**Background**
We make equipment for rehabilitation clinics and hospital physiotherapy departments. Their therapists retrain adults to walk after a stroke or spinal injury, which now takes two or three people holding the legs. We need an overground gait trainer: two powered legs in a wheeled frame with a forearm table. The patient's steps move it along, and one helper steers.

**Goals**
- Fit adults from 1.55 to 1.85 m tall and up to 100 kg, with hips 360 to 410 mm wide.
- Swing a limp leg, about 8 kg felt at the calf, through at least 25° forward and 15° back at the hip and 60° at the knee.
- Walk at up to 0.5 m/s.
- Catch the patient if the legs give way.
- Let a patient in from behind, out of a wheelchair, with one helper.
- Run a 30-minute session on one charge.

**Constraints**
- 100 a year, at a works cost of EUR 15,000 or less, tooling included.
- Mass 60 kg.
- Pass a 1,200 mm clear ward door when set to its narrowest.
- Loads: 500 N anywhere on the table, 1,000 N on the harness, 1,000 N on the foot carriers, 100 N on each handgrip. The frame must not tip when the patient leans 200 N sideways at hip height.
- Powered by our standard 25.6 V battery pack, with no trailing lead.
- One stop button cuts drive power. The legs must then hold still, and the helper must be able to free them by hand.
- Gaps that close in motion near hands leave 25 mm for a finger, or give way.
- Used indoors on level floors.

# The design

**A frame that people enter from behind**

The patient comes in from behind, so nothing fixed may cross the back. I tie the two side frames together in front only, with a low base hoop and a rail under the table. The back support stands on two pegs and lifts off. The rear posts are 625 mm apart inside, or 765 mm with the frame widened. Between the hip pads the way is narrower, 460 mm at most.

Each side slides out by 70 mm, which takes the hip pads from 320 to 460 mm apart. A fixed frame with thick and thin pads would be simpler, but it would keep its full width at every door.

The castors settle tipping. A 200 N lean with the hip at its highest, 1,095 mm, gives 219 N m. I expect about 70 kg, or 687 N. With the rear legs straight back and the castors turned inward, the wheels would stand 285 mm from the middle: 196 N m, and it tips. Legs pointing straight out would make it about 1,263 mm wide, too much for the door. At 44° the widest point with castors turned out is 1,149 mm. With the front castors under the base tubes, the wheel line would still pass only about 356 mm out beside the hips. That gives 245 N m if the weight is centred there, a tenth more than the lean. The front castors therefore stand on outriggers, as far out as the rear ones: 687 N × 432 mm gives 297 N m, at the same overall width.

Each outrigger is a 25 mm square tube, coped and welded to the side of the base tube. A fall puts about 1.15 kN on a front castor. With the wheel turned outward that is 1,150 N × 162 mm over 1,360 mm³, or 137 MPa.

The frame is steel tube, mostly S355, sawn, bent over a mandrel, drilled in jigs and welded to laser-cut plates. At 100 a year this needs jigs but no dies. Sliding posts are solid 7075 bar, bare, because paint would scrape off.

A lean on the table's rear edge acts 390 mm behind the rail and would twist the rail's width pins. Two lugs under the table therefore sit on rests on the front posts, 255 mm behind the rail, and take 500 × 390 / 255 = 765 N between them. A lean on a front corner puts up to 730 N on one 32 × 1.5 elbow of the rail, 240 mm from its post, and bends it with 167 MPa.

**Keeping the drives off the swinging leg**

With the thigh at its longest and 30° forward, the limb needs 8 × 9.81 × 0.565 × sin 30° = 22 N m at the hip. I allow 13 N m for the machine's own lower leg, so about 35 N m.

A drive at each knee is the obvious layout, but its reducer, motor and brake alone weigh 1.8 kg and the hip would swing them. I put the knee drive in the thigh head, on the hip axis. A 100 mm crank pushes a second thigh rod parallel to the first. No cable then runs below the hip housing. The price is range: the rods close on each other as the knee bends, and at 75° they are 30 mm apart, face to face.

The hip drive cannot sit in line with the knee's. Each module is about 140 mm long, and two would widen each side by that much. It stands 125 mm behind the hip and turns the thigh through an 80 mm crank and a link. At full backward swing the lever is 65 mm, so 82 N m puts 1.3 kN on rod ends rated at 10 kN. A crossed roller bearing on the hip plate carries the thigh.

All four drives share one housing, shaft, brake and size of motor and reducer, which serves the cost. The hip's motor gives 0.06 N m per ampere, and I count on 0.7 through the reducer. At 100 to 1 the hip gets 39 N m from 9.3 A, against the 35 needed and the reducer's 40 N m rating. The knee has 160 to 1. With the hip's winding, 9 A would give 60 N m against a spasm, where 100 to 1 would give 38. That costs speed: at 130°/s such a motor would already generate 21.8 V of the pack's 25.6 V. The knee's motor is therefore wound for 0.04 N m per ampere. It reaches 195°/s at the same voltage, and takes 13.4 A for the 60 N m.

Ankles are passive, centred by two springs. A powered ankle would put another drive's weight at the end of the leg.

**A hip that sinks with each step**

A patient who rolls over a straight leg drops at the hip, by up to 36 mm with the longest setting. If the hip were fixed in height, the knee would have to bend under load. At 20° of bend, even with the leg at the shorter setting drawn here, 1,000 N acts 65 mm from the knee and asks for 65 N m, three times its rated 21. So each leg floats 40 mm on two guide shafts. Its springs push up with 2 × 1.83 × 96 = 351 N at the top, against roughly 250 N of leg and limb, so the hip rises again in swing. A self-locking screw with a handwheel sets the leg's height.

Leg loops hang from hangers on the hip plates. They are slack in walking and catch the patient once the float has run down onto polyurethane bump stops. I estimate a peak of 1.9 kN a side, still to be tested. In the lift beam that is 950 N × 138 mm over 860 mm³, or 152 MPa.

**Processes and hands near moving parts**

Joints and drive parts are mostly 6061, turned or milled, with bearing seats cut in one set-up where they must line up. Hip plates are laser-cut and then pocketed. Shells, control box and soles are printed in PA12 powder with walls of about 3 mm, since moulds would not pay at this volume. Table, back and hip pads are plywood and moulded foam.

The thigh swings in an open slot in the hip housing. Its hard ends stay 25 mm from both rods, and a 2 mm rubber flap covers the upper front part.

**Power, stop and cables**

The battery and control board sit in a box at the front. One 9 mm cable hangs in a loop to each hip plate, where two servo drives sit. The knee drive's leads cross to the plate in free loops. The stop button opens two relays in series, and the spring-applied brakes close: 0.5 N m × 100 holds 50 N m at the hip. A release button feeds the brakes separately from the battery, so the helper can move the legs.

**Assembly and service**

Weldments are coated first. Drives are built on the bench, then each leg is built up on its hip plate. The leg goes into its side frame, the guide shafts are pushed in from below, and their upper holders are tightened with the leg wound up, so the bearings align the shafts. With the side panel off, brakes and motor encoders come off from outside without opening the reducer, though the magnet's glued sleeve must be pulled off the shaft before the brake's disc.

**Check against the brief**

- Size of patient: met for the legs. Thigh 370 to 490 mm and knee to foot mat 416 to 556 mm, against about 380 to 453 and 442 to 527. Missed at the table: it stops at about 1,080 mm, some 60 mm above a 1.55 m patient's elbows. It must sit 85 mm lower on the frame: these 60 mm, and 25 mm because the frame must be pinned higher for this patient once the lift stops earlier (see finger gaps); how to cut it back round the front posts and hip housings, and where its rests then clear the housings of raised legs, has to be worked out.
- Hip width: met, 320 to 460 mm.
- Joint travel: met, 30° forward, 20° back, 75° at the knee. The base hoop lies on the toe's arc, so only the controller keeps them apart, by allowing full hip flexion only with the knee bent at least 28°. It can't while a released leg is moved by hand, so the hoop must go forward, clear of the longest leg's toe; how far has to be worked out, and it adds weight.
- Swinging 8 kg: met on static torque. Acceleration is to be tested.
- Speed: to be tested. The knee bends 37° in a tenth of the stride. With the hip's winding and its 130°/s, a 490 mm step, with the lower leg at its shortest, would last 1.4 s, or 0.34 m/s. The knee's own winding gives 0.34 × 0.06 / 0.04 = 0.51 m/s. That is only 2% over, with the knee turning evenly. A real knee doesn't, so its bend must be spread over more of the stride, or its ratio lowered. The reducer has to be checked for 5,200 rpm. The hip can't share this winding: its 39 N m would take 14 A from a 10 A drive.
- Catching a fall and wheelchair entry: to be tested.
- 30 minutes: to be tested. The pack allows 10 A on average, and the legs may draw 14 A, which would end a session after 22 minutes. The average over a stride has to be worked out, and the drives' limit set by it.
- Cost: not costed, so not shown. All pieces and tooling must be priced before release. Shared drives, tube work and printed covers serve it.
- Mass: missed, about 70 kg by estimate. I see no cheap way to lose 10 kg, and the longer hoop adds to it: can the buyer accept that?
- Door: met, 1,149 mm at any castor angle when narrow. Fully widened, it needs the castors trailing.
- Table, 500 N: to be tested. At full width a rest carries up to 670 N, 88 mm from its post, and sees 118 MPa. The rail's inner tube is weaker: it then bridges a 70 mm gap with its pin holes, and 730 N × 190 mm over 580 mm³ is 239 MPa.
- Harness, 1,000 N: met for the metal, as a steady load on one leg loop. Its buckle is rated at 9 kN, and 1,000 N × 93 mm over 790 mm³ at the hanger's screws is 118 MPa, of 6061-T6's 240. A fall of 1.9 kN would make that 224 MPa, too close for an estimate, so the hanger must be thicker. Webbing and seams have no rating yet and need one.
- Foot carriers: to be tested. A sole's 125 × 3 mm heel wall sees only 2.7 MPa in compression, but it slants at the bottom and also bends as the heel lands.
- Handgrips: the tube is met at 39 MPa. Slip of the clamp is to be tested.
- Tipping: met by calculation, 297 N m against 219. A frame of only 60 kg would still have 589 N × 432 mm, or 254 N m.
- Battery with no trailing lead: met.
- Stop: met by layout at hips and knees, where the brakes hold 50 N m against the hip's 35, and 0.5 × 160 = 80 N m at the knee; the float and the ankles stay sprung. Release: the brakes open, but the effort of turning the reducers backwards by hand is to be tested.
- Finger gaps: met at the hip slot and between the rods' tubes. Missed at the knee, where the rod's eye swings into the knee block, and behind the side panels, where the floating hip sinks onto its bump stops. Rubber bellows must cover both. The slit above the lower carriage beam, to the lift beam, shuts as the hip rises. That is too far for bellows to fold, so it needs a soft rubber skirt. The one below, to the lower bar, would narrow to 5 mm as the hip sinks with the leg wound right down, if the stop tube round the screw were 36 mm long. At 56 mm it leaves 25 mm, and for short legs the whole frame is pinned lower. Missed too with a leg wound right up: the upper bushes rise to 6 mm from the shaft holders, and the hanger to 5 mm from the table tube's end, which it hits once the frame is widened, and the handwheel closes on the lower bar. The lift must stop 35 mm lower, on a 35 mm collar above the handwheel; the frame's pins make up the height.

**Open points**

The model that follows has none of these changes yet.

- Holding up its release: base hoop, bellows, lift beam's skirt, lift's upper stop, hangers.
- Can follow the first prototype: table height.

design.py (build123d, millimetres) builds the pieces and their assembly, and ends with product, the parts list, where each made piece names the folder of its shop programs. Its other words: bodies: what moves as one, the first standing still; joins: how the copies of a body hold; joints: a tree, each at 0 in the pose drawn; stops: copies that meet at the end of a range; loops: pins that close a linkage; couples: gears, screws, belts and cables; rolls: how it runs on the floor; springs: their two ends; cables: drawn only; order: each copy with the way it comes from, and how far; show: about six seconds of the product at work; along: threaded on before the wire is fixed; carries: the load of its use; yearly: how many are made in a year; spec: the ratings, loads, sizes and flows of such a product; drives: what moves each axis; tools: tool points with their payload. Part 1 of 5:

FILE: design.py
"""Overground gait trainer: two powered legs in a wheeled frame with a forearm table.

The user faces -y and has the left side at +x. Pieces that serve on both sides are symmetric about their own XZ plane.
"""

import functools
import math
from collections import defaultdict

from build123d import *


# ---------------------------------------------------------------- stock
SHEET_1, SHEET_2, SHEET_3, PLATE_5, PLATE_6, PLATE_8, PLATE_10, PLATE_13 = 1.21, 1.9, 3.04, 4.76, 6.35, 7.94, 9.53, 12.7
PRESS, BUSH_FLANGE = 0.01, 1  # interference a side; wall and flange of the plain bushes
OUTER_SQUARE = dict(type="box", w=25, h=25, wall=2.3, r=3)
INNER_SQUARE = dict(type="rect", w=20, h=20, r=2.5)
COLLAR_SQUARE = dict(type="box", w=32, h=32, wall=3.4, r=4)
BASE_OVAL = dict(type="box", w=30, h=50, wall=1.8, r=14.5)
COUPLER_OVAL = dict(type="box", w=46, h=26, wall=1.2, r=12.7)
RAIL_TUBE = dict(type="tube", d=32, wall=1.5)
SLIDER_TUBE = dict(type="tube", d=28.6, wall=1.5)
HANDLE_TUBE = dict(type="tube", d=25, wall=1.5)
COLLAR_TUBE = dict(type="tube", d=35, wall=4.8)  # to take an M5 thread
THIGH_TUBE = dict(type="tube", d=24, wall=1.9)
SLIDER_BAR = dict(type="tube", d=20, wall=4)
TABLE_TUBE = dict(type="tube", d=32, wall=1.2)
PUSH_TUBE = dict(type="tube", d=25, wall=1.2)
STOP_TUBE = dict(type="tube", d=16, wall=1.5)
SHANK_SQUARE = dict(type="box", w=25, h=25, wall=2.3, r=2.4)  # extruded, with sharp inside corners for the ankle link's stem
HANGER_ANGLE = dict(type="angle", w=101.6, h=50.8, wall=PLATE_10)

# ---------------------------------------------------------------- frame
POST_X, POST_Y = 325, 190
POST_FOOT, POST_TOP = 680, 1120
POST_HALF = OUTER_SQUARE["w"] / 2
SLEEVE_TOP, FRONT_SLEEVE_FOOT, REAR_SLEEVE_FOOT = 559, 277, 397
INNER_POST_TOP, FRONT_POST_FOOT, REAR_POST_FOOT = 730, 400, 308
POST_BOLTS, BOLT_HOLE = (695, 718), 5.2
PIN_HOLE, PIN_PULL, HEIGHT_PITCH = 6.2, 15, 12.5
HEIGHT_PINS = (548, 548 - 3 * HEIGHT_PITCH)
WIDTH_PITCH, WIDTH_TRAVEL = 10, 70  # a side
BASE_Z, BASE_TOP, BASE_FRONT, BASE_ENDS = 213, 352, -495, (102, 68)
BASE_RADII = (60, 90)
COUPLER_FROM, COUPLER_TO, COUPLER_PIN_X = -140, 150, 45
CASTOR_Y, CASTOR_H, CASTOR_D, CASTOR_W, CASTOR_TRAIL = -405, 175, 125, 32, 40
CASTOR_STEM, CASTOR_BOSS_D = 20, 24
REAR_SWIVEL = 45
REAR_SPLAY, REAR_REACH, REAR_SLOPE = 44, 204, 28
REAR_KNEE_Z, REAR_BEND, REAR_TUBE_START, REAR_HOLES = 328, 60, 32, (26, 55, 84, 113)
REAR_COLLAR_TOP, COLLAR_HOLE_Z, FIN_TOP = 488, 476, 462
FIN_TONGUE, FIN_SLOT, FIN_PROUD = 46, 8.4, 3  # the fin stands out of the slotted tube for its four fillet welds
INSERT_FLANGE, INSERT_LENGTH, UPRIGHT_INSERT = 3, 26, 14
BAR_WAIST, LOWER_BAR_Z = 12, 690
LOWER_BAR_TOP = LOWER_BAR_Z + OUTER_SQUARE["h"]
RAIL_Z, RAIL_Y, RAIL_BEND, RAIL_SPLIT, RAIL_SCREWS_Y = 959, -445, 60, 205, (-375, -345)
RAIL_SLIDER_FROM, RAIL_SLIDER_TO, RAIL_PIN_X, RAIL_STOP_X = 15, 250, 175, 124
WIDTH_HOLES = [RAIL_PIN_X - k for k in range(0, WIDTH_TRAVEL + 1, WIDTH_PITCH)]
RAIL_SLOT, RAIL_SLOT_X = (WIDTH_TRAVEL + 7, 6.5), RAIL_STOP_X - WIDTH_TRAVEL / 2 + 1
SHELF_Z = RAIL_Z - RAIL_TUBE["d"] / 2
UPRIGHT_X, UPRIGHT_Y, UPRIGHT_TOP = 295, -385, 1117
UPRIGHTS = [(s * UPRIGHT_X, UPRIGHT_Y) for s in (1, -1)]
HANDLE_Z, HANDLE_FRONT, HANDLE_BEND, HANDLE_TIP = 1067, -561, 45, (214, -549, 1294)
HANDLE_COLLAR_LENGTH, HANDLE_SCREW_DZ = 66, 19
GRIP_D, GRIP_LENGTH, GRIP_END = 33, 116, 4
REAR_HANDLE_FROM, REAR_HANDLE_TO, REAR_HANDLE_FOOT, REAR_HANDLE_BEND, REAR_HANDLE_HOLES = -115, 345, 981, 45, (139, 168, 197, 226)
REAR_HANDLE_Z = POST_TOP + HANDLE_TUBE["d"] / 2
PANEL_X, PANEL_Z, PANEL_TOP, PANEL_BEND, PANEL_CORNER = 357, 690, 1118, 13, 30
PANEL_SCREWS, RIVET_NUT_HOLE, RIVET_NUT_HEAD = (738, 896), 6, 1

# ---------------------------------------------------------------- table, back support and harness
TABLE_Y, TABLE_Z, TABLE_TILT = -395, 1121, 2
TABLE_TUBE_FRONT, TABLE_TUBE_REAR, TABLE_TUBE_BEND = -440, -68, 50
TABLE_HALF, TABLE_FRONT, TABLE_REAR = 374, -540, -55
TABLE_NOTCH, TABLE_WELL = (148, -455), (200, -205)  # half width and floor of the cut-outs for the box and the user
BOARD_T, COVER_T, TABLE_PAD_H, TABLE_PAD_EDGE = 9, 1, 50, 22
TABLE_SCREWS_Y, TABLE_HOLES_Y, TABLE_HOLE_X = (-335, -110), (-176, -138), 170
TABLE_VENTS, TABLE_VENT_D = (60, 60, 9, 3), 36  # pitches and counts
REST_Z, REST_H, REST_LENGTH, REST_PLAY, LUG_RIM = 1092, 25, 103, (1.5, 0.5), 7  # play across and upright
PIPING_W, PIPING_T = 4, 1.2
LOOP_AT, LOOP_HALF, LOOP_DROP, LOOP_W, LOOP_SEAM = (356, -420), 45, 100, 20, 60
FOOTMAN, FOOTMAN_GAP, FOOTMAN_SCREW = (16, 54, 3), 2, 21
LOOP_GRIP_LENGTH, LOOP_GRIP_D, LOOP_RIBS = 80, 28, 8
WEBBING_T = 1.5
PLY, FOLD = WEBBING_T + 0.02, 1.5 * WEBBING_T  # from one layer to the next in a seam; the middle radius of a fold
BUCKLES, BUCKLE_BAR = {25: (49, 31, 8), 50: (78, 57, 10)}, 5  # by the webbing's width: long, across, high
BACK_Z, PEG_D, PEG_HEAD_D, PEG_HEAD_H, PEG_BORE, PEG_ROOF, SOCKET_H, PEG_PIN, BACK_SLIDER_FROM = 1085, 19.9, 23, 32, 14, 25, 60, 25, 65
PEG_X, SOCKET_TOP = POST_X - POST_HALF - THIGH_TUBE["d"] / 2, BACK_Z - PEG_HEAD_H / 2
BACK_HALF = PEG_X - PEG_HEAD_D / 2 - WIDTH_TRAVEL
BACK_PAD_H, BACK_PAD_EDGE = 52, 20
BACK_FACE = POST_Y - RAIL_TUBE["d"] / 2 - SHEET_2  # the back board's rear face
BACK_FRONT = BACK_FACE - BACK_PAD_H
BACK_PAD, BACK_PAD_Z = (235, 125), (1275, 1125, 1050)  # half widths of its wings and its waist; top, underside of the wings, foot
BACK_SCREWS, RIB_X, RIB_H = ((60, 1130), (60, 1215)), 47, 140
STRAP_X, STRAP_TOP, STRAP_LEAN, STRAP_W, STRAP_T = 88, 1475, 9, 56, 5
CHEST_Y, CHEST_DROP, STRAP_SCREW_DROP = -162, 212, 262
LADDER_LOCK, LOCK_DROP, LOCK_TAB, SIDE_STRAP_W, SIDE_STRAP_TAIL = (34, 33, 8), 160, 50, 25, 110
BINDING_W, BINDING_T = 6, 0.8
BELT_Z, BELT_W, BELT_HALF, BELT_BEND = BACK_Z, 50, 146, 90
ANCHOR_Y, ANCHOR_BAR = 140, 8
LEG_LOOP_AT, LEG_LOOP_HALF, LEG_LOOP_SLANT, LEG_LOOP_W, RISER_W = (81, 855), (70, 100), 25, 50, 38  # x and z; across and along
HANGER_Z, HANGER_W, HANGER_CORNER, HANGER_BAR, HANGER_SLOT, HANGER_SCREW = 1022, 64, 10, 7, 6, (18, 32)  # the screws: from the middle, below the top

# ---------------------------------------------------------------- control box
BOX_HALF, BOX_FRONT, BOX_SEAM, BOX_BACK, BOX_Z, BOX_TOP, BOX_SLOPE, BOX_WALL = 140, -549, -487, -463, 988, 1137, 10, 3
BOX_CHIN = 7  # the front's lower edge hangs this much lower in the middle
PLUG_BOX_HALF, PLUG_BOX_FRONT, PLUG_BOX_BACK, PLUG_Y, PLUG_Z = 107, -505, -465, -485, 964
BOX_FEET, SHELF_WINDOWS = (-55, 55), ((-82, 34), (0, 90), (82, 34))
BOX_PILLARS = ((128, 1003), (128, 1122))
BOX_TOP_Y, BUTTON_X, SCREEN = -519, 95, (112, 42)
BATTERY, BATTERY_Z = (135, 72, 42), 994.2
CONTROL_BOARD, CONTROL_BOARD_AT, CONTROL_BOARD_HOLES = (150, 76), (-537, 1082), (140, 66)
BOARD_PLUGS = dict(battery=(0, 27), left=(48, 27), right=(-48, 27), stop=(-58, -10), switch=(58, -10), screen=(0, -23), charge=(-58, 8), release=(-17, 27), brakes=(-29, 27))
PCB_T, JACK_AT = 1.6, (-515, 1030)
RELEASE_AT, RELEASE_D = (-515, 1066), 12
BOX_CREASE, PLUG_BOX_HOLES = (58, 1079), ((-48, 957, 3), (0, 975, 6))  # half length and height; x, z and diameter
PLUG_BOX_SEAM_X = 92

# ---------------------------------------------------------------- leg; in its frames X is forward, Y is down and Z is outward
LEG_X, HIP_Y, HIP_Z = 229, -48, 895
THIGH_LENGTH, SHANK_LENGTH = 400, 350
HIP_POSE, KNEE_POSE = 3, 6
ANKLE_POSE = KNEE_POSE - HIP_POSE
HIP_FLEXION, HIP_EXTENSION, KNEE_FLEXION, ANKLE_UP, ANKLE_DOWN = 30, 20, 75, 15, 25
KNEE_CRANK, KNEE_CRANK_ANGLE = 100, -18
HIP_CRANK, HIP_LEVER_ANGLE, DRIVE_SPACING = 80, 106, 125
HIP_CRANK_MID = HIP_LEVER_ANGLE + (HIP_EXTENSION - HIP_FLEXION) / 2
HOUSING_FRONT, HOUSING_REAR, HOUSING_TOP, HOUSING_BOTTOM, HOUSING_CORNER = 153, -228, -105, 229, 105
HOUSING_INNER, SHELL_WALL, SLOT_HALF, SLOT_TOP, SLOT_REAR = -47, 3, 20, 38, -124
FLAP_ROOT, FLAP_END, FLAP_T, FLAP_LIP, FLAP_POCKET = -24, 34, 2, 1.2, 20
SHELL_PILLARS = ((144, 5), (45, -96), (-140, -94), (-219, 30), (-218, 140), (-130, 220))
SHELL_FOOT_SCREW = (126, 180)
HIP_PAD_H, HIP_PAD_EDGE = 22, 14
HIP_BOARD_T, COVER_RIM, HIP_VENTS, HIP_VENT_D = 6, 22, (50, 50, 6, 5), 28
HEAD_R, HEAD_HALF, HEAD_POCKET, HEAD_ARM_ROOT, HEAD_ARM, HEAD_ARM_HALF = 53, 15, 4.5, 25, 130, 19
STOP_R, STOP_D, STOP_LENGTH, STOP_SEAT, STOP_SPARE = 58, 10, 40, 19, 2
SWING_KNEE = 28  # the controller flexes the hip fully only with the knee bent so far, which keeps the toe off the base hoop
READER_ANGLE, READER_R, READER_HALF = 210, 58, 10
HIP_DRIVE_ANGLE, KNEE_DRIVE_ANGLE = HIP_CRANK_MID - 15, 135  # where the motors' leads leave
TUBE_FROM, TUBE_TO, TUBE_BOLTS, LENGTH_PITCH = 70, 300, (80, 97), 15
LENGTH_BOLTS, VERNIER_HOLES = (270, 285), (250, 235, 215, 200)  # the other pairs of holes give steps of 5
SLIDER_FROM, SLIDER_HOLES = 140, range(150, 316, LENGTH_PITCH)
EYE_R, EYE_HALF, EYE_COLLAR, EYE_END, EYE_SOCKET, EYE_BOLT, EYE_W, EYE_T = 19, 8.5, 45, 67, 49, 58, 26, 30
EYE_SEAT, EYE_SOCKET_D, TUBE_SOCKET_D, LEAD_IN = 17, SLIDER_BAR["d"] + 0.02, 23.81, 0.5  # the tube's socket is reamed 15/16 inch
TUBE_GROUND, EYE_ROOM, EYE_HEEL = TUBE_SOCKET_D - 0.03, EYE_R + 1.5, (14, 26)
KNEE_HALF, KNEE_PIN_D, KNEE_PIN_HALF = 18.5, 15, 14.5
KNEE_PIN_GROUND = KNEE_PIN_D - 0.03  # f7
KNEE_BOLTS, CUFF_BOLTS, CUFF_DROP = (60, 90), (36, 58), 75
SHANK_TUBE_FROM, SHANK_TUBE_TO, SHANK_BOLTS, SHANK_VERNIER = 45, 290, (250, 265), (180, 195, 215, 230)
LINK_LENGTH, LINK_HALF, LINK_HOLES = 232, 10, range(70, 221, LENGTH_PITCH)
WING_HALF, WING_TIP, WING_ROOT, ANKLE_EYE_R, ANKLE_EYE_HALF, ANKLE_EYE_TOP = 37, 7, 16, 13, 12, 26
FORK_HALF, FORK_OUTER, FORK_FLOOR, FORK_TOP, FORK_FOOT, FORK_W, BLOCK_W, GREASE_DROP = 13.2, 20, 28, -14, 122, 28, 75, 48
SPRING_X, SPRING_D, SPRING_WIRE, SPRING_FITTED, SPRING_FREE, SPRING_COILS = 26, 19, 3.6, 78, 91, 14  # 33 N/mm each, 0.77 N m a degree
ANKLE_STOP_D, ANKLE_STOP_LENGTH, BLOCK_BORE = 8, 80, (24, 78)
FOOT_Z, FOOT_DROP, FOOT_HALF, HEEL, TOE, HEEL_H = -141, 95, 62.5, -80, 150, 42
ARM_W, ARM_T, ARM_END, ARM_SCREWS = 24, 18, -190, (-35, 0, 35)
SOLE_H, SOLE_SCREWS, SOLE_FLAT, TREAD_T, MAT_T = 34, ((-55, 45), (70, 45)), (-58, 92), 3, 4
FOOT_STRAPS, FOOT_STRAP_W = {"Instep strap": (40, 105), "Foot strap": (100, 75)}, 25  # ahead of the ankle, and above the plate's underside
CUFF_FRONT, CUFF_BAR_END, CUFF_BAR_W, CUFF_SLOT = 85, -157, 45, (-136, -86)
CUFF_Z, CUFF_R, CUFF_SHELL_H, CUFF_PAD_H, CUFF_PAD_T, CUFF_STRAP_W = FOOT_Z, 70, 66, 104, 10, 50
CUFF_SLIDE, CUFF_SCREWS = (106, 52, 11.5), (32, 12)
LIFT_Y, LIFT_LEAD, LIFT_DOWN, LIFT_UP = -15, 2, 14, 100  # right down and sunk, the lower beam stays 25 above the lower bar
FLOAT, FLOAT_D, FLOAT_WIRE, FLOAT_FREE, FLOAT_COILS = 40, 32, 3, 224, 18  # 1.83 N/mm each: a pair holds up 350 to 500 N, and leg and limb weigh 250 in swing
BUFFER_T, BUMP_STOP = 3, (17, 24, 20)  # the bump stop's bore, outside and length; a fall squeezes it by 4, and the float has room for 45
SPRING_GUIDE_D, SPRING_GUIDE_ROOF, LIFT_EYE_D, LIFT_EYE_R = 25, 3, 33, 23
GUIDE_D, GUIDE_BORE, GUIDE_LENGTH, GUIDE_HALF, HOLDER_SCREWS = 16, 10, 428, 138, (20, 60)
BALL_BUSH_D, BALL_BUSH_L, BALL_BUSH_FLOOR = 28, 37, 2  # LM16UU
BEAM_Z, BEAM_HALF, BEAM_BACK, BEAM_EAR, BEAM_SCREWS, BEAM_DOWELS, DOWEL_D, DOWEL_LENGTH = (794, 965), 103, 13, 20, (-90, -73, 73, 90), (-45, 45), 5, 20
HANDWHEEL_D, HANDWHEEL_H, HANDWHEEL_T, NUT_SCREW = 100, 24, 8, 20
SERVO, SERVO_AT, SERVO_SCREW = (72, 46, 18), ((-85, 160), (25, 160)), 33  # hip, knee
BRAKE_BOARD, BRAKE_BOARD_AT, BRAKE_BOARD_SCREW, BOARD_SPACER = (66, 44), (-167, 160), 28, 5
BRAKE_PLUGS = dict(release=(17, 0), drive=(19, 14), brake=(-21, 14))  # each drive and brake has its plug on one side of the middle
PLATE_FLOOR, SIGNAL_D, LEAD_CLIP_AT = 2, 20, (-62, 45)
HEAD_CLIP_AT, MOTOR_CLIPS_AT = (22, 58), dict(hip=(-114, 74), knee=(48, 74))  # for the motors' leads
PLATE_RIM, PLATE_POCKETS = 10, ((-225, -140, -100, 153), (-132, 58, 104, 153), (-225, 112, 167, 225), (66, 150, -100, 96))  # from and to in x, in y
SIGNAL_HOLE, MAINS_SLOT, MAINS_OPENING, MAINS_ANGLE, GRIP_AHEAD, GRIP_EAR = (-62, 70), (96, 130), (60, 18), -30, 42, 12

# ---------------------------------------------------------------- drive module; z from the reducer's seat, outward
REDUCER_OD, REDUCER_FLANGE, REDUCER_PCD, REDUCER_BODY, REDUCER_DEPTH = 95, 8, 84, 74, 25.5  # size 20 hollow unit
OUTPUT_Z, OUTPUT_D, OUTPUT_PCD, INPUT_Z, INPUT_D, INPUT_PCD = -19, 62, 46, 31.5, 34, 27.5
SEAT_Z_IN_LEG = HEAD_POCKET - HEAD_HALF
MOTOR_FACE, MOTOR_END, BRAKE_SEAT, MOTOR_SPIGOT, MOTOR_ROOF, MOTOR_BODY = 2 * (HEAD_HALF - HEAD_POCKET), 64.5, 67.5, 79, 52, 77
MOTOR_LEAD_D, LEAD_SLOT_W, LEAD_SLOT, LEAD_SLOT_END = 4, 9.525, (33, 36.5), 53
FLANGE_TURN, ROLLER_TURN = 15, 22.5  # from the lead's slot to the first screw at each end of the motor
STATOR_Z, STATOR_OD, STATOR_ID, STATOR_STACK, ROTOR_BORE = 35.5, 70, 51, 10, 40
ROTOR_TOP, TAIL_BEARING_Z, LEAD_HOLE_Z = STATOR_Z + STATOR_STACK + 2, 52.5, 48.7
BRAKE_Z, BRAKE_D, BRAKE_L, BRAKE_PCD = BRAKE_SEAT + SHEET_2, 46, 25, 40
BRAKE_PILOT = BRAKE_D + 0.04  # H7
SHAFT_END, KEY_Z, MAGNET_D, MAGNET_T, MAGNET_SLEEVE, WAVE_H = 98.5, 70, 6, 2.5, (8, 6), 1
MAGNET_BORE = MAGNET_D + 0.03
CARRIER_D, CARRIER_LIP, CARRIER_FLOOR, CARRIER_POST, STANDOFF = 50, 3, 2, 7, 6
CARRIER_POSTS = [(0, s * BRAKE_PCD / 2) for s in (1, -1)]
ENCODER_Z = BRAKE_Z + BRAKE_L + CARRIER_FLOOR + CARRIER_POST  # the chip's face is 1.2 over the magnet, which stands 4 clear of the brake's steel
CAP_FOOT, CAP_TOP, CAP_D, CAP_SPOUT, LEAD_D = BRAKE_Z + 16, ENCODER_Z + PCB_T + STANDOFF + 4, 54, 33, 3
CRANK_FACE, CRANK_T, CRANK_R, CRANK_TIP = OUTPUT_Z + 0.5, 8, 48, 12
BALL_W, ROD_END_H, ROD_END_THREAD, LINK_THREAD = 12, 42, 25, 24  # rod end M8, ISO 12240-4 series K
SHOULDER_D, SHOULDER_L = 8, 20  # ISO 7379
SHOULDER_SINK = SHOULDER_L - BALL_W
LINK_Z = SEAT_Z_IN_LEG + CRANK_FACE + 1 + BALL_W / 2
ROLLER_BORE, ROLLER_OD, ROLLER_W, ROLLER_INNER_PCD, ROLLER_OUTER_PCD = 55, 120, 15, 65, 105
ROLLER_Z = SEAT_Z_IN_LEG + MOTOR_END
PLATE_Z = ROLLER_Z + 1 - PLATE_8  # the hip plate's inner face
HIP_RATIO, KNEE_RATIO = 100, 160

UP = (Align.CENTER, Align.CENTER, Align.MIN)
DOWN = (Align.CENTER, Align.CENTER, Align.MAX)


# ================================================================ helpers
def polar(radius, angle):
    return radius * math.cos(math.radians(angle)), radius * math.sin(math.radians(angle))


def ring_of(pcd, count):
    return [polar(pcd / 2, 360 * k / count) for k in range(count)]


def hull(*circles):
    """The outline of a belt laid round circles (x, y, radius)."""
    edges, angle, now = [], 0.0, max(circles, key=lambda c: (c[0] + c[2], c[1]))
    on = lambda c, a: Vector(c[0], c[1]) + Vector(*polar(c[2], a))
    spans = []
    while True:
        leaves = []
        for other in circles:
            far = math.dist(now[:2], other[:2])
            if far > abs(now[2] - other[2]):
                tie = math.degrees(math.atan2(other[1] - now[1], other[0] - now[0]) - math.acos((now[2] - other[2]) / far))
                leaves.append((round((tie - angle + 1e-7) % 360, 6), -far, other))
        turn, _, following = min(leaves)
        if angle + turn > 360 + 1e-5:
            break
        angle += turn
        spans.append((now, following, angle))
        now = following
    for (before, circle, start), (_, _, end) in zip(spans, spans[1:] + [(None, None, spans[0][2] + 360)]):
        edges.append(Edge.make_line(on(before, start), on(circle, start)))
        edges.append(Edge.make_three_point_arc(on(circle, start), on(circle, (start + end) / 2), on(circle, end)))
    return Face(Wire(edges))


def rounded_path(corners, radii):
    """Straights and arcs through corners, with one radius or one for each inner corner."""
    points, edges = [Vector(c) for c in corners], []
    radii = radii if isinstance(radii, tuple) else (radii,) * (len(points) - 2)
    start = points[0]
    for before, corner, after, radius in zip(points, points[1:], points[2:], radii):
        back, on = (before - corner).normalized(), (after - corner).normalized()
        half = math.radians(back.get_angle(on)) / 2
        enter, leave = corner + back * (radius / math.tan(half)), corner + on * (radius / math.tan(half))
        if (enter - start).length > 1e-6:
            edges.append(Edge.make_line(start, enter))
        if radius:
            edges.append(Edge.make_three_point_arc(enter, corner + (back + on).normalized() * (radius / math.sin(half) - radius), leave))
        start = leave
    if (points[-1] - start).length > 1e-6:
        edges.append(Edge.make_line(start, points[-1]))
    return edges


def rounded_outline(*corners):
    """A closed outline through corners (x, y, radius)."""
    middle = tuple((a + b) / 2 for a, b in zip(corners[0][:2], corners[-1][:2]))
    face = Face(Wire(rounded_path([middle, *(c[:2] for c in corners), middle], tuple(c[2] for c in corners)))).clean()
    return face if face.normal_at().Z > 0 else -face


def section(stock):
    with BuildSketch() as sketch:
        if "w" in stock:
            RectangleRounded(stock["w"], stock["h"], stock["r"])
            if "wall" in stock:
                RectangleRounded(stock["w"] - 2 * stock["wall"], stock["h"] - 2 * stock["wall"], stock["r"] - stock["wall"], mode=Mode.SUBTRACT)
        else:
            Circle(stock["d"] / 2)
            if "wall" in stock:
                Circle(stock["d"] / 2 - stock["wall"], mode=Mode.SUBTRACT)
    return sketch.sketch.face()


def half_section(*points):
    """Half of a turned piece, through points (radius, z)."""
    return Face(Wire.make_polygon([(r, 0, z) for r, z in points]))


def swept(face, corners, radii, across):
    """A face carried along a rounded path; its x starts along across."""
    path = Wire(rounded_path(corners, radii))
    with BuildPart() as part:
        sweep(Plane(corners[0], x_dir=across, z_dir=Vector(corners[1]) - Vector(corners[0])) * face, path)
    return part.part


def strip(path, width, thickness):
    """A band along a path (corners as x, z; radii of its middle), as wide as width along y."""
    corners, radii = path
    return swept(Face.make_rect(width, thickness), [(x, 0, z) for x, z in corners], radii, (0, 1, 0))


def with_tail(corners, radii, bends, beyond):
    """A strap's path, counter-clockwise. Its last end turns round a buckle's bar, and lies back over so many bends and beyond."""
    points, gap = [Vector(c) for c in corners[::-1]], 2 * FOLD
    ways = [(b - a).normalized() for a, b in zip(points, points[1:])]
    outs = [Vector(-way.Y, way.X) for way in ways]
    tail = [points[0] + outs[0] * gap]
    tail += [point + (a + b) * (gap / (1 + a.dot(b))) for point, a, b in zip(points[1 : bends + 1], outs, outs[1:])]
    tail.append(tail[-1] + ways[bends] * beyond)
    return [*corners, *[(p.X, p.Y) for p in tail]], (*radii, FOLD, FOLD, *[r + gap for r in radii[::-1][:bends]])


def outside_of(path, by):
    """A counter-clockwise path, moved outward."""
    points = [Vector(c) for c in path[0]]
    outs = [Vector(way.Y, -way.X) for a, b in zip(points, points[1:]) for way in [(b - a).normalized()]]
    moved = [point + (a + b) * (by / (1 + a.dot(b))) for point, a, b in zip(points, [outs[0], *outs], [*outs, outs[-1]])]
    return [(p.X, p.Y) for p in moved], tuple(r + by for r in path[1])


def buckle_fold(width):
    """From a buckle's middle to the strap's fold."""
    return BUCKLES[width][0] / 2 - BUCKLE_BAR - WEBBING_T / 2


def cross_holes(part, d, heights, along="X", reach=100):
    """The part with holes right through it, across its z axis."""
    with BuildPart() as drilled:
        add(part)
        with Locations(*[Location((0, 0, z), (0, 90, 0) if along == "X" else (90, 0, 0)) for z in heights]):
            Cylinder(d / 2, reach, mode=Mode.SUBTRACT)
    return drilled.part


def length_of(stock, start, end):
    with BuildPart() as bar:
        extrude(Plane.XY.offset(start) * section(stock), end - start)
    return bar.part


def cushion(outline, height, edge, grow=0, start=0):
    """The solid form of a pad: an outline, raised, with its top edge rounded."""
    with BuildPart() as pad:
        extrude(Plane.XY.offset(start) * outline(grow), height - COVER_T + grow - start)
        fillet(pad.faces().sort_by(Axis.Z)[-1].edges(), edge - COVER_T + grow)
    return pad.part


def cover_of(outline, height, edge):
    with BuildPart() as cover:
        add(cushion(outline, height, edge, COVER_T))
        add(cushion(outline, height, edge), mode=Mode.SUBTRACT)
    return cover.part


def other_hand(part):
    with BuildPart() as twin:
        add(part.mirror(Plane.XZ))
    return twin.part


# ================================================================ base, posts and side frames
CASTOR_BOSS_H = BASE_Z - POST_HALF - CASTOR_H
CASTOR_X = POST_X + polar(REAR_REACH, REAR_SPLAY)[0]  # the front castors stand as far out as the rear ones
OUTRIGGER = CASTOR_X - POST_X + POST_HALF  # from the base tube's middle to the outrigger's end


def base_path(end):
    return [(POST_X, -POST_Y, BASE_TOP), (POST_X, -POST_Y, BASE_Z), (POST_X, BASE_FRONT, BASE_Z), (end, BASE_FRONT, BASE_Z)]


def make_base_tube_left():
    return swept(section(BASE_OVAL), base_path(BASE_ENDS[0]), BASE_RADII, (0, -1, 0))


def make_base_tube_right():
    with BuildPart() as tube:
        add(swept(section(BASE_OVAL), base_path(-BASE_ENDS[1]), BASE_RADII, (0, -1, 0)))
        with Locations(Location((-COUPLER_PIN_X, BASE_FRONT, BASE_Z), (90, 0, 0))):
            Cylinder(PIN_HOLE / 2, 60, mode=Mode.SUBTRACT)
    return other_hand(tube.part)


def make_base_coupler():
    holes = [COUPLER_PIN_X - 2 * k for k in range(0, WIDTH_TRAVEL + 1, WIDTH_PITCH)]
    return cross_holes(length_of(COUPLER_OVAL, COUPLER_FROM, COUPLER_TO), PIN_HOLE, holes)


def make_base_cap():
    with BuildPart() as cap:
        with BuildSketch():
            RectangleRounded(BASE_OVAL["h"] + 2, BASE_OVAL["w"] + 2, BASE_OVAL["r"] - 2)
            RectangleRounded(2 * POST_HALF + 0.3, 2 * POST_HALF + 0.3, OUTER_SQUARE["r"], mode=Mode.SUBTRACT)
        extrude(amount=SHEET_3)
    return cap.part


def make_sleeve_foot():
    """Steadies the sleeve's lower end in the base tube's bore"""
    inset = BASE_OVAL["wall"] + 0.2
    with BuildPart() as foot:
        with BuildSketch():
            RectangleRounded(BASE_OVAL["h"] - 2 * inset, BASE_OVAL["w"] - 2 * inset, BASE_OVAL["r"] - inset)
        extrude(amount=SHEET_3)
    return foot.part


def make_castor_boss():
    r = CASTOR_BOSS_D / 2
    with BuildPart() as boss:  # M12 right through
        revolve(half_section((6, 0), (r - 0.5, 0), (r, 0.5), (r, CASTOR_BOSS_H - 0.5), (r - 0.5, CASTOR_BOSS_H), (6, CASTOR_BOSS_H)), Axis.Z)
    return boss.part


def make_outrigger():
    """Carries a front castor; its inner end is coped to the base tube's side"""
    with BuildPart() as outrigger:  # z runs outward from the base tube's middle and x is up
        add(length_of(OUTER_SQUARE, BASE_OVAL["h"] / 2 - 10, OUTRIGGER))
        with BuildSketch(Plane.XZ):
            RectangleRounded(BASE_OVAL["w"], BASE_OVAL["h"], BASE_OVAL["r"])
        extrude(amount=POST_HALF + 1, both=True, mode=Mode.SUBTRACT)
    return outrigger.part


def make_front_sleeve():
    return cross_holes(length_of(OUTER_SQUARE, FRONT_SLEEVE_FOOT, SLEEVE_TOP), PIN_HOLE, HEIGHT_PINS, "Y")


def make_rear_sleeve():
    return cross_holes(length_of(OUTER_SQUARE, REAR_SLEEVE_FOOT, SLEEVE_TOP), PIN_HOLE, HEIGHT_PINS, "Y")


def inner_post(foot):
    heights = [z for k in range(-20, 10) if (z := HEIGHT_PINS[0] + k * HEIGHT_PITCH) > foot + 10]
    return cross_holes(cross_holes(length_of(INNER_SQUARE, foot, INNER_POST_TOP), PIN_HOLE, heights, "Y"), BOLT_HOLE, POST_BOLTS)


def make_front_inner_post():
    return inner_post(FRONT_POST_FOOT)


def make_rear_inner_post():
    return inner_post(REAR_POST_FOOT)


def make_frame_post():
    with BuildPart() as post:
        add(cross_holes(length_of(OUTER_SQUARE, POST_FOOT, POST_TOP), BOLT_HOLE, POST_BOLTS, "Y"))
        with Locations(*[Location((POST_HALF, 0, z), (0, 90, 0)) for z in PANEL_SCREWS]):
            Cylinder(RIVET_NUT_HOLE / 2, 10, mode=Mode.SUBTRACT)  # M4 rivet nuts for the side panel
    return post.part


def make_leg_collar():
    return cross_holes(length_of(COLLAR_SQUARE, REAR_SLEEVE_FOOT, REAR_COLLAR_TOP), PIN_HOLE, [COLLAR_HOLE_Z], "Y")  # for two plug welds


# The rear leg lies in its own XZ plane, with the post at x = 0.
REAR_START = (REAR_TUBE_START, 0, REAR_KNEE_Z + (REAR_REACH - REAR_TUBE_START) * math.tan(math.radians(REAR_SLOPE)))
REAR_PATH = [REAR_START, (REAR_REACH, 0, REAR_KNEE_Z), (REAR_REACH, 0, CASTOR_H + INSERT_FLANGE)]
REAR_MOUTH = Location(REAR_START, (0, REAR_SLOPE, 0))  # x runs down the slanted tube


def make_rear_leg():
    with BuildPart() as leg:
        add(swept(section(RAIL_TUBE), REAR_PATH, REAR_BEND, (0, 1, 0)))
        with Locations(*[REAR_MOUTH * Location((s, 0, 0), (90, 0, 0)) for s in REAR_HOLES]):
            Cylinder(PIN_HOLE / 2, 40, mode=Mode.SUBTRACT)
        with Locations(REAR_MOUTH):
            Box(2 * FIN_TONGUE, FIN_SLOT, 40, mode=Mode.SUBTRACT)  # the fin passes through both walls
    return leg.part


def make_leg_fin():
    root = COLLAR_SQUARE["w"] / 2 * math.sqrt(2) - COLLAR_SQUARE["r"] * (math.sqrt(2) - 1) + 0.02
    at = lambda s, h: ((REAR_MOUTH * Pos(s, 0, h)).position.X, (REAR_MOUTH * Pos(s, 0, h)).position.Z)
    half, foot = RAIL_TUBE["d"] / 2 + FIN_PROUD, REAR_SLEEVE_FOOT + 2
    heel = (at(0, -half)[1] - foot) / math.sin(math.radians(REAR_SLOPE))
    with BuildPart() as fin:
        with BuildSketch(Plane.XZ):
            add(rounded_outline((root, foot, 0), (*at(heel, -half), 20), (*at(FIN_TONGUE, -half), 2), (*at(FIN_TONGUE, half), 2), (*at(-10, half), 25), (root + 3, FIN_TOP, 0), (root, FIN_TOP, 0)))
            with Locations(at(REAR_HOLES[0], 0)):
                Circle(PIN_HOLE / 2, mode=Mode.SUBTRACT)
        extrude(amount=PLATE_8 / 2, both=True)
    return fin.part


def make_leg_cap():
    with BuildPart() as cap:  # closes the tube's mouth on one side of the fin
        with BuildSketch():
            Circle(RAIL_TUBE["d"] / 2)
            split(bisect_by=Plane.YZ.offset(PLATE_8 / 2))
        extrude(amount=SHEET_2)
    return cap.part


def tube_insert(stock, thread, length):
    """Welded into a tube's end and dressed flush; the thread runs right through."""
    r, spigot = stock["d"] / 2, stock["d"] / 2 - stock["wall"] - 0.1
    with BuildPart() as insert:
        revolve(half_section((thread / 2, 0), (r - 0.5, 0), (r, 0.5), (r, INSERT_FLANGE), (spigot, INSERT_FLANGE), (spigot, length - 1), (spigot - 1, length), (thread / 2, length)), Axis.Z)
    return insert.part


def make_leg_insert():
    return tube_insert(RAIL_TUBE, 12, INSERT_LENGTH)


GUIDES_Y = (LIFT_Y - GUIDE_HALF, LIFT_Y + GUIDE_HALF)
HOLDER_BOLTS_Y = [LIFT_Y + s * (GUIDE_HALF - inboard) for s in (-1, 1) for inboard in HOLDER_SCREWS]


def make_upper_bar():
    end, (front, rear) = POST_Y - POST_HALF, GUIDES_Y
    half = [(-end, POST_HALF, 0), (front + 20, POST_HALF, 10), (front + 45, BAR_WAIST / 2, 10), (rear - 45, BAR_WAIST / 2, 10), (rear - 20, POST_HALF, 10), (end, POST_HALF, 0)]
    with BuildPart() as bar:  # x runs rearward; the rear handle is welded along its waist
        extrude(rounded_outline(*half, *[(x, -y, r) for x, y, r in half[::-1]]), PLATE_5)
        with Locations(*[(y, 0) for y in GUIDES_Y]):
            Hole(GUIDE_D / 2 + 1)
        with Locations(*[(y, 0) for y in HOLDER_BOLTS_Y]):
            Hole(2.5)  # M5
    return bar.part


def make_shaft_holder():
    """Floats 0.8 on its screws, which are tightened with the leg wound to the top, so that the bushes set the shafts parallel"""
    with BuildPart() as holder:
        extrude(hull((0, 0, POST_HALF), (HOLDER_SCREWS[1], 0, 8)), PLATE_5)
        Hole(GUIDE_D / 2)  # H7
        with Locations(*[(x, 0) for x in HOLDER_SCREWS]):
            Hole(3.3)
    return holder.part


def make_lower_bar():
    bar = length_of(OUTER_SQUARE, POST_HALF - POST_Y, POST_Y - POST_HALF)  # z runs rearward and x is up
    for d, places, along in ((GUIDE_D, GUIDES_Y, "X"), (13, [LIFT_Y], "X"), (BOLT_HOLE, [LIFT_Y - NUT_SCREW, LIFT_Y + NUT_SCREW], "X"), (BOLT_HOLE, GUIDES_Y, "Y")):
        bar = cross_holes(bar, d, places, along)
    return bar


RAIL_ROOT = -POST_Y - POST_HALF - SHEET_3
RAIL_PATH = [(0, 0, 0), (RAIL_ROOT - RAIL_Y, 0, 0), (RAIL_ROOT - RAIL_Y, 0, POST_X - RAIL_SPLIT)]


@functools.cache
def make_rail_elbow_left():
    with BuildPart() as elbow:
        add(swept(section(RAIL_TUBE), RAIL_PATH, RAIL_BEND, (0, 1, 0)))
        with Locations(*[Location((RAIL_ROOT - y, 0, 0), (90, 0, 0)) for y in RAIL_SCREWS_Y]):
            Cylinder(RIVET_NUT_HOLE / 2, 20, align=UP, mode=Mode.SUBTRACT)  # M4 rivet nuts for fittings
    return elbow.part


def make_rail_elbow_right():
    return other_hand(make_rail_elbow_left())


def make_rail_cap():
    with BuildPart() as cap:
        Cylinder(RAIL_TUBE["d"] / 2, SHEET_3, align=UP)
    return cap.part


def make_rail_slider():
    with BuildPart() as slider:  # x is up
        add(cross_holes(length_of(SLIDER_TUBE, RAIL_SLIDER_FROM, RAIL_SLIDER_TO), PIN_HOLE, WIDTH_HOLES))
        with BuildSketch(Plane.YZ):  # the stop screw runs in here
            with Locations((0, RAIL_SLOT_X)):
                SlotOverall(*RAIL_SLOT, rotation=90)
        extrude(amount=-SLIDER_TUBE["d"], mode=Mode.SUBTRACT)
    return slider.part


REAR_HANDLE_PATH = [(REAR_HANDLE_FROM, 0, REAR_HANDLE_Z), (REAR_HANDLE_TO - 12, 0, REAR_HANDLE_Z), (REAR_HANDLE_TO + 4, 0, REAR_HANDLE_FOOT - 12)]


def make_rear_handle():
    with BuildPart() as handle:
        add(swept(section(PUSH_TUBE), REAR_HANDLE_PATH, REAR_HANDLE_BEND, (0, 1, 0)))
        with Locations(*[Location((x, 0, REAR_HANDLE_Z), (90, 0, 0)) for x in REAR_HANDLE_HOLES]):
            Cylinder(PIN_HOLE / 2, 40, mode=Mode.SUBTRACT)  # fittings are pinned here
    return handle.part


def make_back_socket():
    return cross_holes(length_of(THIGH_TUBE, -SOCKET_H, 0), PIN_HOLE, [-PEG_PIN], "Y")  # welded along the rear post


def make_table_rest():
    half = [(0, REST_H / 2, 0), (REST_LENGTH - 8, REST_H / 2, 5), (REST_LENGTH, REST_H / 2 - 4, 3)]
    with BuildPart() as rest:  # x runs inward from the front post's face; the table's lug slides on it as the frame is widened
        extrude(rounded_outline(*half, *[(x, -y, r) for x, y, r in half[::-1]]), PLATE_5 / 2, both=True)
    return rest.part


# The side panel's own x is the product's x, its y is up and its z points forward.
PANEL_FLANGE = POST_Y + POST_HALF + RIVET_NUT_HEAD + SHEET_1 / 2
PANEL_PATH = ([(POST_X - POST_HALF - 2, PANEL_FLANGE), (PANEL_X - SHEET_1 / 2, PANEL_FLANGE), (PANEL_X - SHEET_1 / 2, -PANEL_FLANGE), (POST_X - POST_HALF - 2, -PANEL_FLANGE)], PANEL_BEND + SHEET_1 / 2)
PANEL_MID = (PANEL_Z + PANEL_TOP) / 2


@functools.cache
def make_side_panel_left():
    top, flat = PANEL_TOP - PANEL_MID, PANEL_PATH[1] - PANEL_FLANGE
    with BuildPart() as panel:
        add(strip(PANEL_PATH, PANEL_TOP - PANEL_Z, SHEET_1))
        with BuildSketch(Plane.YZ.offset(POST_X - 30)):  # the upper rear corner is rounded
            with Locations((top - PANEL_CORNER, flat + PANEL_CORNER)):
                Rectangle(2 * PANEL_CORNER, 3 * PANEL_CORNER, align=(Align.MIN, Align.MAX))
                Circle(PANEL_CORNER, mode=Mode.SUBTRACT)
        extrude(amount=80, mode=Mode.SUBTRACT)
        with BuildSketch():  # the rail passes here
            with Locations((POST_X - 15, RAIL_Z - PANEL_MID)):
                SlotCenterToCenter(30, RAIL_TUBE["d"] + 2)
        extrude(amount=PANEL_FLANGE + 5, mode=Mode.SUBTRACT)
        with Locations(*[(POST_X, z - PANEL_MID) for z in PANEL_SCREWS]):
            Hole(2.5)
    return panel.part


def make_side_panel_right():
    return other_hand(make_side_panel_left())


# ================================================================ table frame, handles and table
def make_centre_tube():
    with BuildPart() as tube:  # x is up
        add(cross_holes(length_of(RAIL_TUBE, -RAIL_SPLIT, RAIL_SPLIT), PIN_HOLE, (-RAIL_PIN_X, RAIL_PIN_X)))
        with Locations(*[Location((0, 0, s * RAIL_STOP_X), (0, -90, 0)) for s in (1, -1)]):
            Cylinder(3, RAIL_TUBE["d"], align=UP, mode=Mode.SUBTRACT)
    return tube.part


def make_shelf():
    front, rear, end = RAIL_Y - 18, RAIL_Y + 18, UPRIGHT_X + 22
    half = [(PLUG_BOX_HALF, PLUG_BOX_FRONT, 5), (PLUG_BOX_HALF, front, 5), (end - 45, front, 30), (end, front + 45, 30), (end, UPRIGHT_Y + 22, 15), (UPRIGHT_X - 22, UPRIGHT_Y + 22, 15), (UPRIGHT_X - 100, rear, 30)]
    with BuildPart() as shelf:
        extrude(rounded_outline(*half, *[(-x, y, r) for x, y, r in half[::-1]]), PLATE_6)
        with Locations(*[(x, PLUG_Y) for x in BOX_FEET]):
            Hole(2.75)
        with Locations((-RAIL_STOP_X, RAIL_Y), (RAIL_STOP_X, RAIL_Y)):
            Hole(2.5)  # M5
        with Locations(*UPRIGHTS, (-RAIL_PIN_X, RAIL_Y), (RAIL_PIN_X, RAIL_Y)):
            Hole(4.5)
        with BuildSketch():  # windows under the plug box, and notches behind it
            for x, length in SHELF_WINDOWS:
                with Locations((x, PLUG_Y + 2), (x, RAIL_Y + 9)):
                    RectangleRounded(length, 30, 6)
        extrude(amount=PLATE_6, mode=Mode.SUBTRACT)
    return shelf.part


def make_upright():
    return length_of(HANDLE_TUBE, SHELF_Z + INSERT_FLANGE, UPRIGHT_TOP)


def make_upright_insert():
    return tube_insert(HANDLE_TUBE, 8, UPRIGHT_INSERT)


def make_table_lug():
    half, tilt = PLATE_5 / 2 + LUG_RIM + 1, math.radians(TABLE_TILT)
    under = lambda x: TABLE_Z - REST_Z + (x - POST_Y - TABLE_Y) * math.tan(tilt) - TABLE_TUBE["d"] / 2 / math.cos(tilt)
    with BuildPart() as lug:  # welded under the table tube; x runs rearward and y is up
        with BuildSketch():
            add(rounded_outline((-half, under(-half), 0), (-half, -REST_H / 2 - LUG_RIM, 6), (half, -REST_H / 2 - LUG_RIM, 6), (half, under(half), 0)))
            with Locations((0, -REST_PLAY[1] / 2)):
                RectangleRounded(PLATE_5 + REST_PLAY[0], REST_H + REST_PLAY[1], 0.6, mode=Mode.SUBTRACT)
        extrude(amount=PLATE_5 / 2, both=True)
    return lug.part


TABLE_TUBE_PATH = [(UPRIGHT_X, TABLE_TUBE_REAR, 0), (UPRIGHT_X, TABLE_TUBE_FRONT, 0), (-UPRIGHT_X, TABLE_TUBE_FRONT, 0), (-UPRIGHT_X, TABLE_TUBE_REAR, 0)]
TABLE_SCREWS = [(s * UPRIGHT_X, y) for s in (1, -1) for y in TABLE_SCREWS_Y]


def make_table_tube():
    with BuildPart() as tube:
        add(swept(section(TABLE_TUBE), TABLE_TUBE_PATH, TABLE_TUBE_BEND, (1, 0, 0)))
        with Locations(*[Location((s * UPRIGHT_X, UPRIGHT_Y, 0), (-TABLE_TILT, 0, 0)) for s in (1, -1)]):
            Cylinder(HANDLE_TUBE["d"] / 2, 20, align=DOWN, mode=Mode.SUBTRACT)  # takes the upright
        with Locations(*TABLE_SCREWS):
            Hole(2.75)
            Cylinder(5, 20, align=DOWN, mode=Mode.SUBTRACT)  # the screw's head passes the lower wall
        sides = [Location((s * UPRIGHT_X, y, 0), (0, s * 90, 0)) for s in (1, -1) for y in TABLE_HOLES_Y]
        with Locations(*sides, *[Location((s * TABLE_HOLE_X, TABLE_TUBE_FRONT, 0), (90, 0, 0)) for s in (1, -1)]):
            Cylinder(PIN_HOLE / 2, 20, align=UP, mode=Mode.SUBTRACT)  # fittings are pinned here
    return tube.part


HANDLE_ROOT = HANDLE_TUBE["d"] / 2 + 0.4
HANDLE_PATH = [(UPRIGHT_X, UPRIGHT_Y - HANDLE_ROOT, HANDLE_Z), (UPRIGHT_X, HANDLE_FRONT, HANDLE_Z), HANDLE_TIP]
HANDLE_RISE = Vector(HANDLE_TIP) - Vector(HANDLE_PATH[1])
HANDLE_FLAT_PATH = [(0, 0, 0), (UPRIGHT_Y - HANDLE_ROOT - HANDLE_FRONT, 0, 0), (UPRIGHT_Y - HANDLE_ROOT - HANDLE_TIP[1], 0, math.hypot(HANDLE_RISE.X, HANDLE_RISE.Z))]


def make_handle():
    with BuildPart() as handle:
        add(swept(section(HANDLE_TUBE), HANDLE_FLAT_PATH, HANDLE_BEND, (0, 1, 0)))
    return handle.part


HANDLE_SCREWS = [Location((0, 0, z), (0, s * 90, 0)) for s in (1, -1) for z in (-HANDLE_SCREW_DZ, HANDLE_SCREW_DZ)]


@functools.cache
def make_handle_collar():
    with BuildPart() as collar:
        add(length_of(COLLAR_TUBE, -HANDLE_COLLAR_LENGTH / 2, HANDLE_COLLAR_LENGTH / 2))
        with Locations(Location((0, 0, 0), (90, 0, 0))):
            Cylinder(HANDLE_TUBE["d"] / 2, 20, align=UP, mode=Mode.SUBTRACT)
        with Locations(*HANDLE_SCREWS):
            Cylinder(2.5, 20, align=UP, mode=Mode.SUBTRACT)  # M5
    return collar.part


def table_outline(grow=0):
    (notch, notch_y), (well, well_y) = TABLE_NOTCH, TABLE_WELL
    half = [(notch - grow, notch_y - grow, 12 - grow), (notch - grow, TABLE_FRONT - grow, 35 + grow), (TABLE_HALF + grow, TABLE_FRONT - grow, 110 + grow), (TABLE_HALF + grow, TABLE_REAR + grow, 60 + grow), (well - grow, TABLE_REAR + grow, 45 + grow), (well - grow, well_y + grow, 90 - grow)]
    return rounded_outline(*half, *[(-x, y, r) for x, y, r in half[::-1]])


TEE_NUT_BARREL, TEE_NUT_T, TEE_NUT_H = 6.5, 1.2, 8
FOOTMAN_HOLES = [(0, -FOOTMAN_SCREW), (0, FOOTMAN_SCREW)]
TABLE_NUTS = [*TABLE_SCREWS, *[(s * LOOP_AT[0], LOOP_AT[1] + y) for s in (1, -1) for _, y in FOOTMAN_HOLES]]

def make_table_board():
    with BuildPart() as board:
        extrude(table_outline(), BOARD_T)
        with Locations(*TABLE_NUTS):
            Hole(TEE_NUT_BARREL / 2)
        with Locations((0, (TABLE_NOTCH[1] + TABLE_WELL[1]) / 2)):
            with GridLocations(*TABLE_VENTS):
                Hole(TABLE_VENT_D / 2)
    return board.part


def make_table_foam():
    return cushion(table_outline, TABLE_PAD_H, TABLE_PAD_EDGE, start=BOARD_T)


def make_table_cover():
    return cover_of(table_outline, TABLE_PAD_H, TABLE_PAD_EDGE)


def make_table_piping():
    seam = Plane.XY.offset(TABLE_PAD_H - TABLE_PAD_EDGE)
    with BuildPart() as piping:  # between the cover's top and its side band
        extrude(seam * table_outline(COVER_T + PIPING_T), -PIPING_W)
        fillet(piping.edges().filter_by(Plane.XY), PIPING_T - 0.5)
        extrude(seam * table_outline(COVER_T), -PIPING_W, mode=Mode.SUBTRACT)
    return piping.part


LOOP_TOP = WEBBING_T / 2 - FOOTMAN_GAP
LOOP_PATH = ([(-LOOP_SEAM / 2, PLY - LOOP_DROP), (LOOP_HALF, PLY - LOOP_DROP), (12, LOOP_TOP), (-12, LOOP_TOP), (-LOOP_HALF, -LOOP_DROP), (LOOP_SEAM / 2, -LOOP_DROP)], 3)


def make_hand_loop():
    return strip(LOOP_PATH, LOOP_W, WEBBING_T)  # a ring; its ends are box-stitched to each other, and the grip is slid over the seam


def make_loop_grip():
    pitch = LOOP_GRIP_LENGTH / LOOP_RIBS
    with BuildPart() as grip:
        Cylinder(LOOP_GRIP_D / 2 - 2, LOOP_GRIP_LENGTH)
        with Locations(*[(0, 0, (k + 0.5) * pitch - LOOP_GRIP_LENGTH / 2) for k in range(LOOP_RIBS)]):
            Cylinder(LOOP_GRIP_D / 2, pitch - 3)
        fillet(grip.edges().filter_by(GeomType.CIRCLE).group_by(SortBy.RADIUS)[-1], 1.5)
        Box(2 * WEBBING_T + 0.6, LOOP_W + 0.6, LOOP_GRIP_LENGTH, mode=Mode.SUBTRACT)
    return grip.part


# ================================================================ back support and harness
def make_back_tube():
    return cross_holes(length_of(RAIL_TUBE, -BACK_HALF, BACK_HALF), PIN_HOLE, (-RAIL_PIN_X, RAIL_PIN_X), "Y")


def make_back_slider():
    slider = cross_holes(length_of(SLIDER_TUBE, BACK_SLIDER_FROM, PEG_X), PIN_HOLE, WIDTH_HOLES, "Y")
    return cross_holes(slider, PEG_HEAD_D, [PEG_X])  # x is up; its end is notched round the peg's head


def make_back_peg():
    r, head, bore, roof = PEG_D / 2, PEG_HEAD_D / 2, PEG_BORE / 2, PEG_ROOF
    with BuildPart() as peg:  # z = 0 is the shoulder that stands on the socket's rim
        revolve(half_section((0, roof), (bore, roof), (bore, -SOCKET_H), (r - 1.5, -SOCKET_H), (r, 5 - SOCKET_H), (r, 0), (head, 0), (head, PEG_HEAD_H - 1), (head - 1, PEG_HEAD_H), (0, PEG_HEAD_H)), Axis.Z)
    return cross_holes(peg.part, PIN_HOLE, [-PEG_PIN], "Y")


def make_belt_anchor():
    reach = POST_Y - ANCHOR_Y
    with BuildPart() as anchor:  # welded on the back tube; x is forward
        with BuildSketch():
            add(hull((0, 0, RAIL_TUBE["d"] / 2 + 6), *[(reach, s * BELT_W / 2, ANCHOR_BAR) for s in (1, -1)]))
            Circle(RAIL_TUBE["d"] / 2 + 0.15, mode=Mode.SUBTRACT)
            with Locations((reach - 2.5, 0)):
                RectangleRounded(5, BELT_W + 2, 1, mode=Mode.SUBTRACT)
        extrude(amount=SHEET_3)
    return anchor.part


def make_back_rib():
    r = RAIL_TUBE["d"] / 2
    with BuildPart() as rib:  # stands on the back tube, behind the bracket; x runs rearward and y is up
        extrude(rounded_outline((-r, 10, 0), (r, 10, 0), (r, 22, 10), (7 - r, RIB_H, 4), (-r, RIB_H, 0)), SHEET_3 / 2, both=True)
        Hole(r)
    return rib.part


# The back support's own y is up and its z points forward, from the board's rear face.
BACK_BOLTS = [(s * x, z) for x, z in BACK_SCREWS for s in (1, -1)]
STRAP_BOLT = (STRAP_X + STRAP_SCREW_DROP * math.sin(math.radians(STRAP_LEAN)), STRAP_TOP - STRAP_SCREW_DROP * math.cos(math.radians(STRAP_LEAN)))
BACK_NUTS = [*BACK_BOLTS, STRAP_BOLT, (-STRAP_BOLT[0], STRAP_BOLT[1])]


def make_back_bracket():
    half, top, foot = BACK_SCREWS[1][0] + 18, BACK_SCREWS[1][1] + 18, BACK_Z - 18
    with BuildPart() as bracket:
        with BuildSketch():
            with Locations((0, (top + foot) / 2)):
                RectangleRounded(2 * half, top - foot, 15)
            with Locations((0, (top + foot) / 2 + 12)):
                RectangleRounded(2 * half - 72, top - foot - 70, 15, mode=Mode.SUBTRACT)
        extrude(amount=SHEET_2)
        with Locations(*BACK_BOLTS):
            Hole(2.75)
    return bracket.part


def back_outline(grow=0):
    (wing, waist), (top, under, foot) = BACK_PAD, BACK_PAD_Z
    half = [(waist + grow, foot - grow, 40 + grow), (waist + grow, under - grow, 12 - grow), (wing + grow, under - grow, 55 + grow), (wing + grow, top + grow, 60 + grow)]
    return rounded_outline(*half, *[(-x, z, r) for x, z, r in half[::-1]])


def make_back_board():
    with BuildPart() as board:
        extrude(back_outline(), BOARD_T)
        with Locations(*BACK_NUTS):
            Hole(TEE_NUT_BARREL / 2)
    return board.part


def make_back_foam():
    return cushion(back_outline, BACK_PAD_H, BACK_PAD_EDGE, start=BOARD_T)


def make_back_cover():
    return cover_of(back_outline, BACK_PAD_H, BACK_PAD_EDGE)


# The straps' own x is the product's y; z = 0 is the top of the shoulder.
STRAP_BACK = BACK_FACE + WEBBING_T + STRAP_T / 2
SHOULDER_PATH = ([(STRAP_BACK, -STRAP_SCREW_DROP - 25), (STRAP_BACK, -150), (STRAP_BACK - 45, 0), (-30, 0), (CHEST_Y, -120), (CHEST_Y, -240)], (80, 60, 90, 50))
WEBBING_Y = CHEST_Y - (STRAP_T + WEBBING_T) / 2
PAD_FRONT, PAD_REAR, PAD_TOP = BACK_FRONT - WEBBING_T / 2, BACK_FACE + WEBBING_T / 2, BACK_PAD_Z[0] + 4 - STRAP_TOP
# The ladder lock hangs in a tab on the shoulder strap. The side strap is drawn through it by its tail, and has 300 to take in for a short trunk.
LOCK_FOLD, LOCK_FRONT = LADDER_LOCK[0] / 2 - BUCKLE_BAR - WEBBING_T / 2, WEBBING_Y - 2 * FOLD
SIDE_STRAP_END = [(LOCK_FRONT, -LOCK_DROP - LOCK_FOLD - SIDE_STRAP_TAIL), (LOCK_FRONT, -LOCK_DROP - LOCK_FOLD), (WEBBING_Y, -LOCK_DROP - LOCK_FOLD)]
SIDE_STRAP_PATH = ([*SIDE_STRAP_END, (WEBBING_Y, -266), (PAD_FRONT, -282), (PAD_FRONT, PAD_TOP), (PAD_REAR, PAD_TOP), (PAD_REAR, -STRAP_SCREW_DROP - 25)], (FOLD, FOLD, 20, 10, 20, 3))
BINDING_PATH = outside_of(SHOULDER_PATH, (STRAP_T + BINDING_T) / 2)

# The own z of belt, chest strap and leg loop points forward. The belt is folded through its anchor and box-stitched to itself.
BELT_RETURN, BELT_SEAM = BELT_HALF - WEBBING_T - SHEET_3, ANCHOR_BAR - ANCHOR_Y + 20
BELT_END = [(BELT_HALF - PLY, BELT_SEAM + 1.5 * BELT_W), (BELT_HALF - PLY, BELT_SEAM), (BELT_RETURN, BELT_SEAM - 17), (BELT_RETURN, -ANCHOR_Y - FOLD), (BELT_HALF, -ANCHOR_Y - FOLD)]
BELT_PATH = with_tail([*BELT_END, (BELT_HALF, -CHEST_Y), (buckle_fold(BELT_W), -CHEST_Y)], (10, 10, *[(BELT_HALF - BELT_RETURN) / 2] * 2, BELT_BEND), 0, 100)
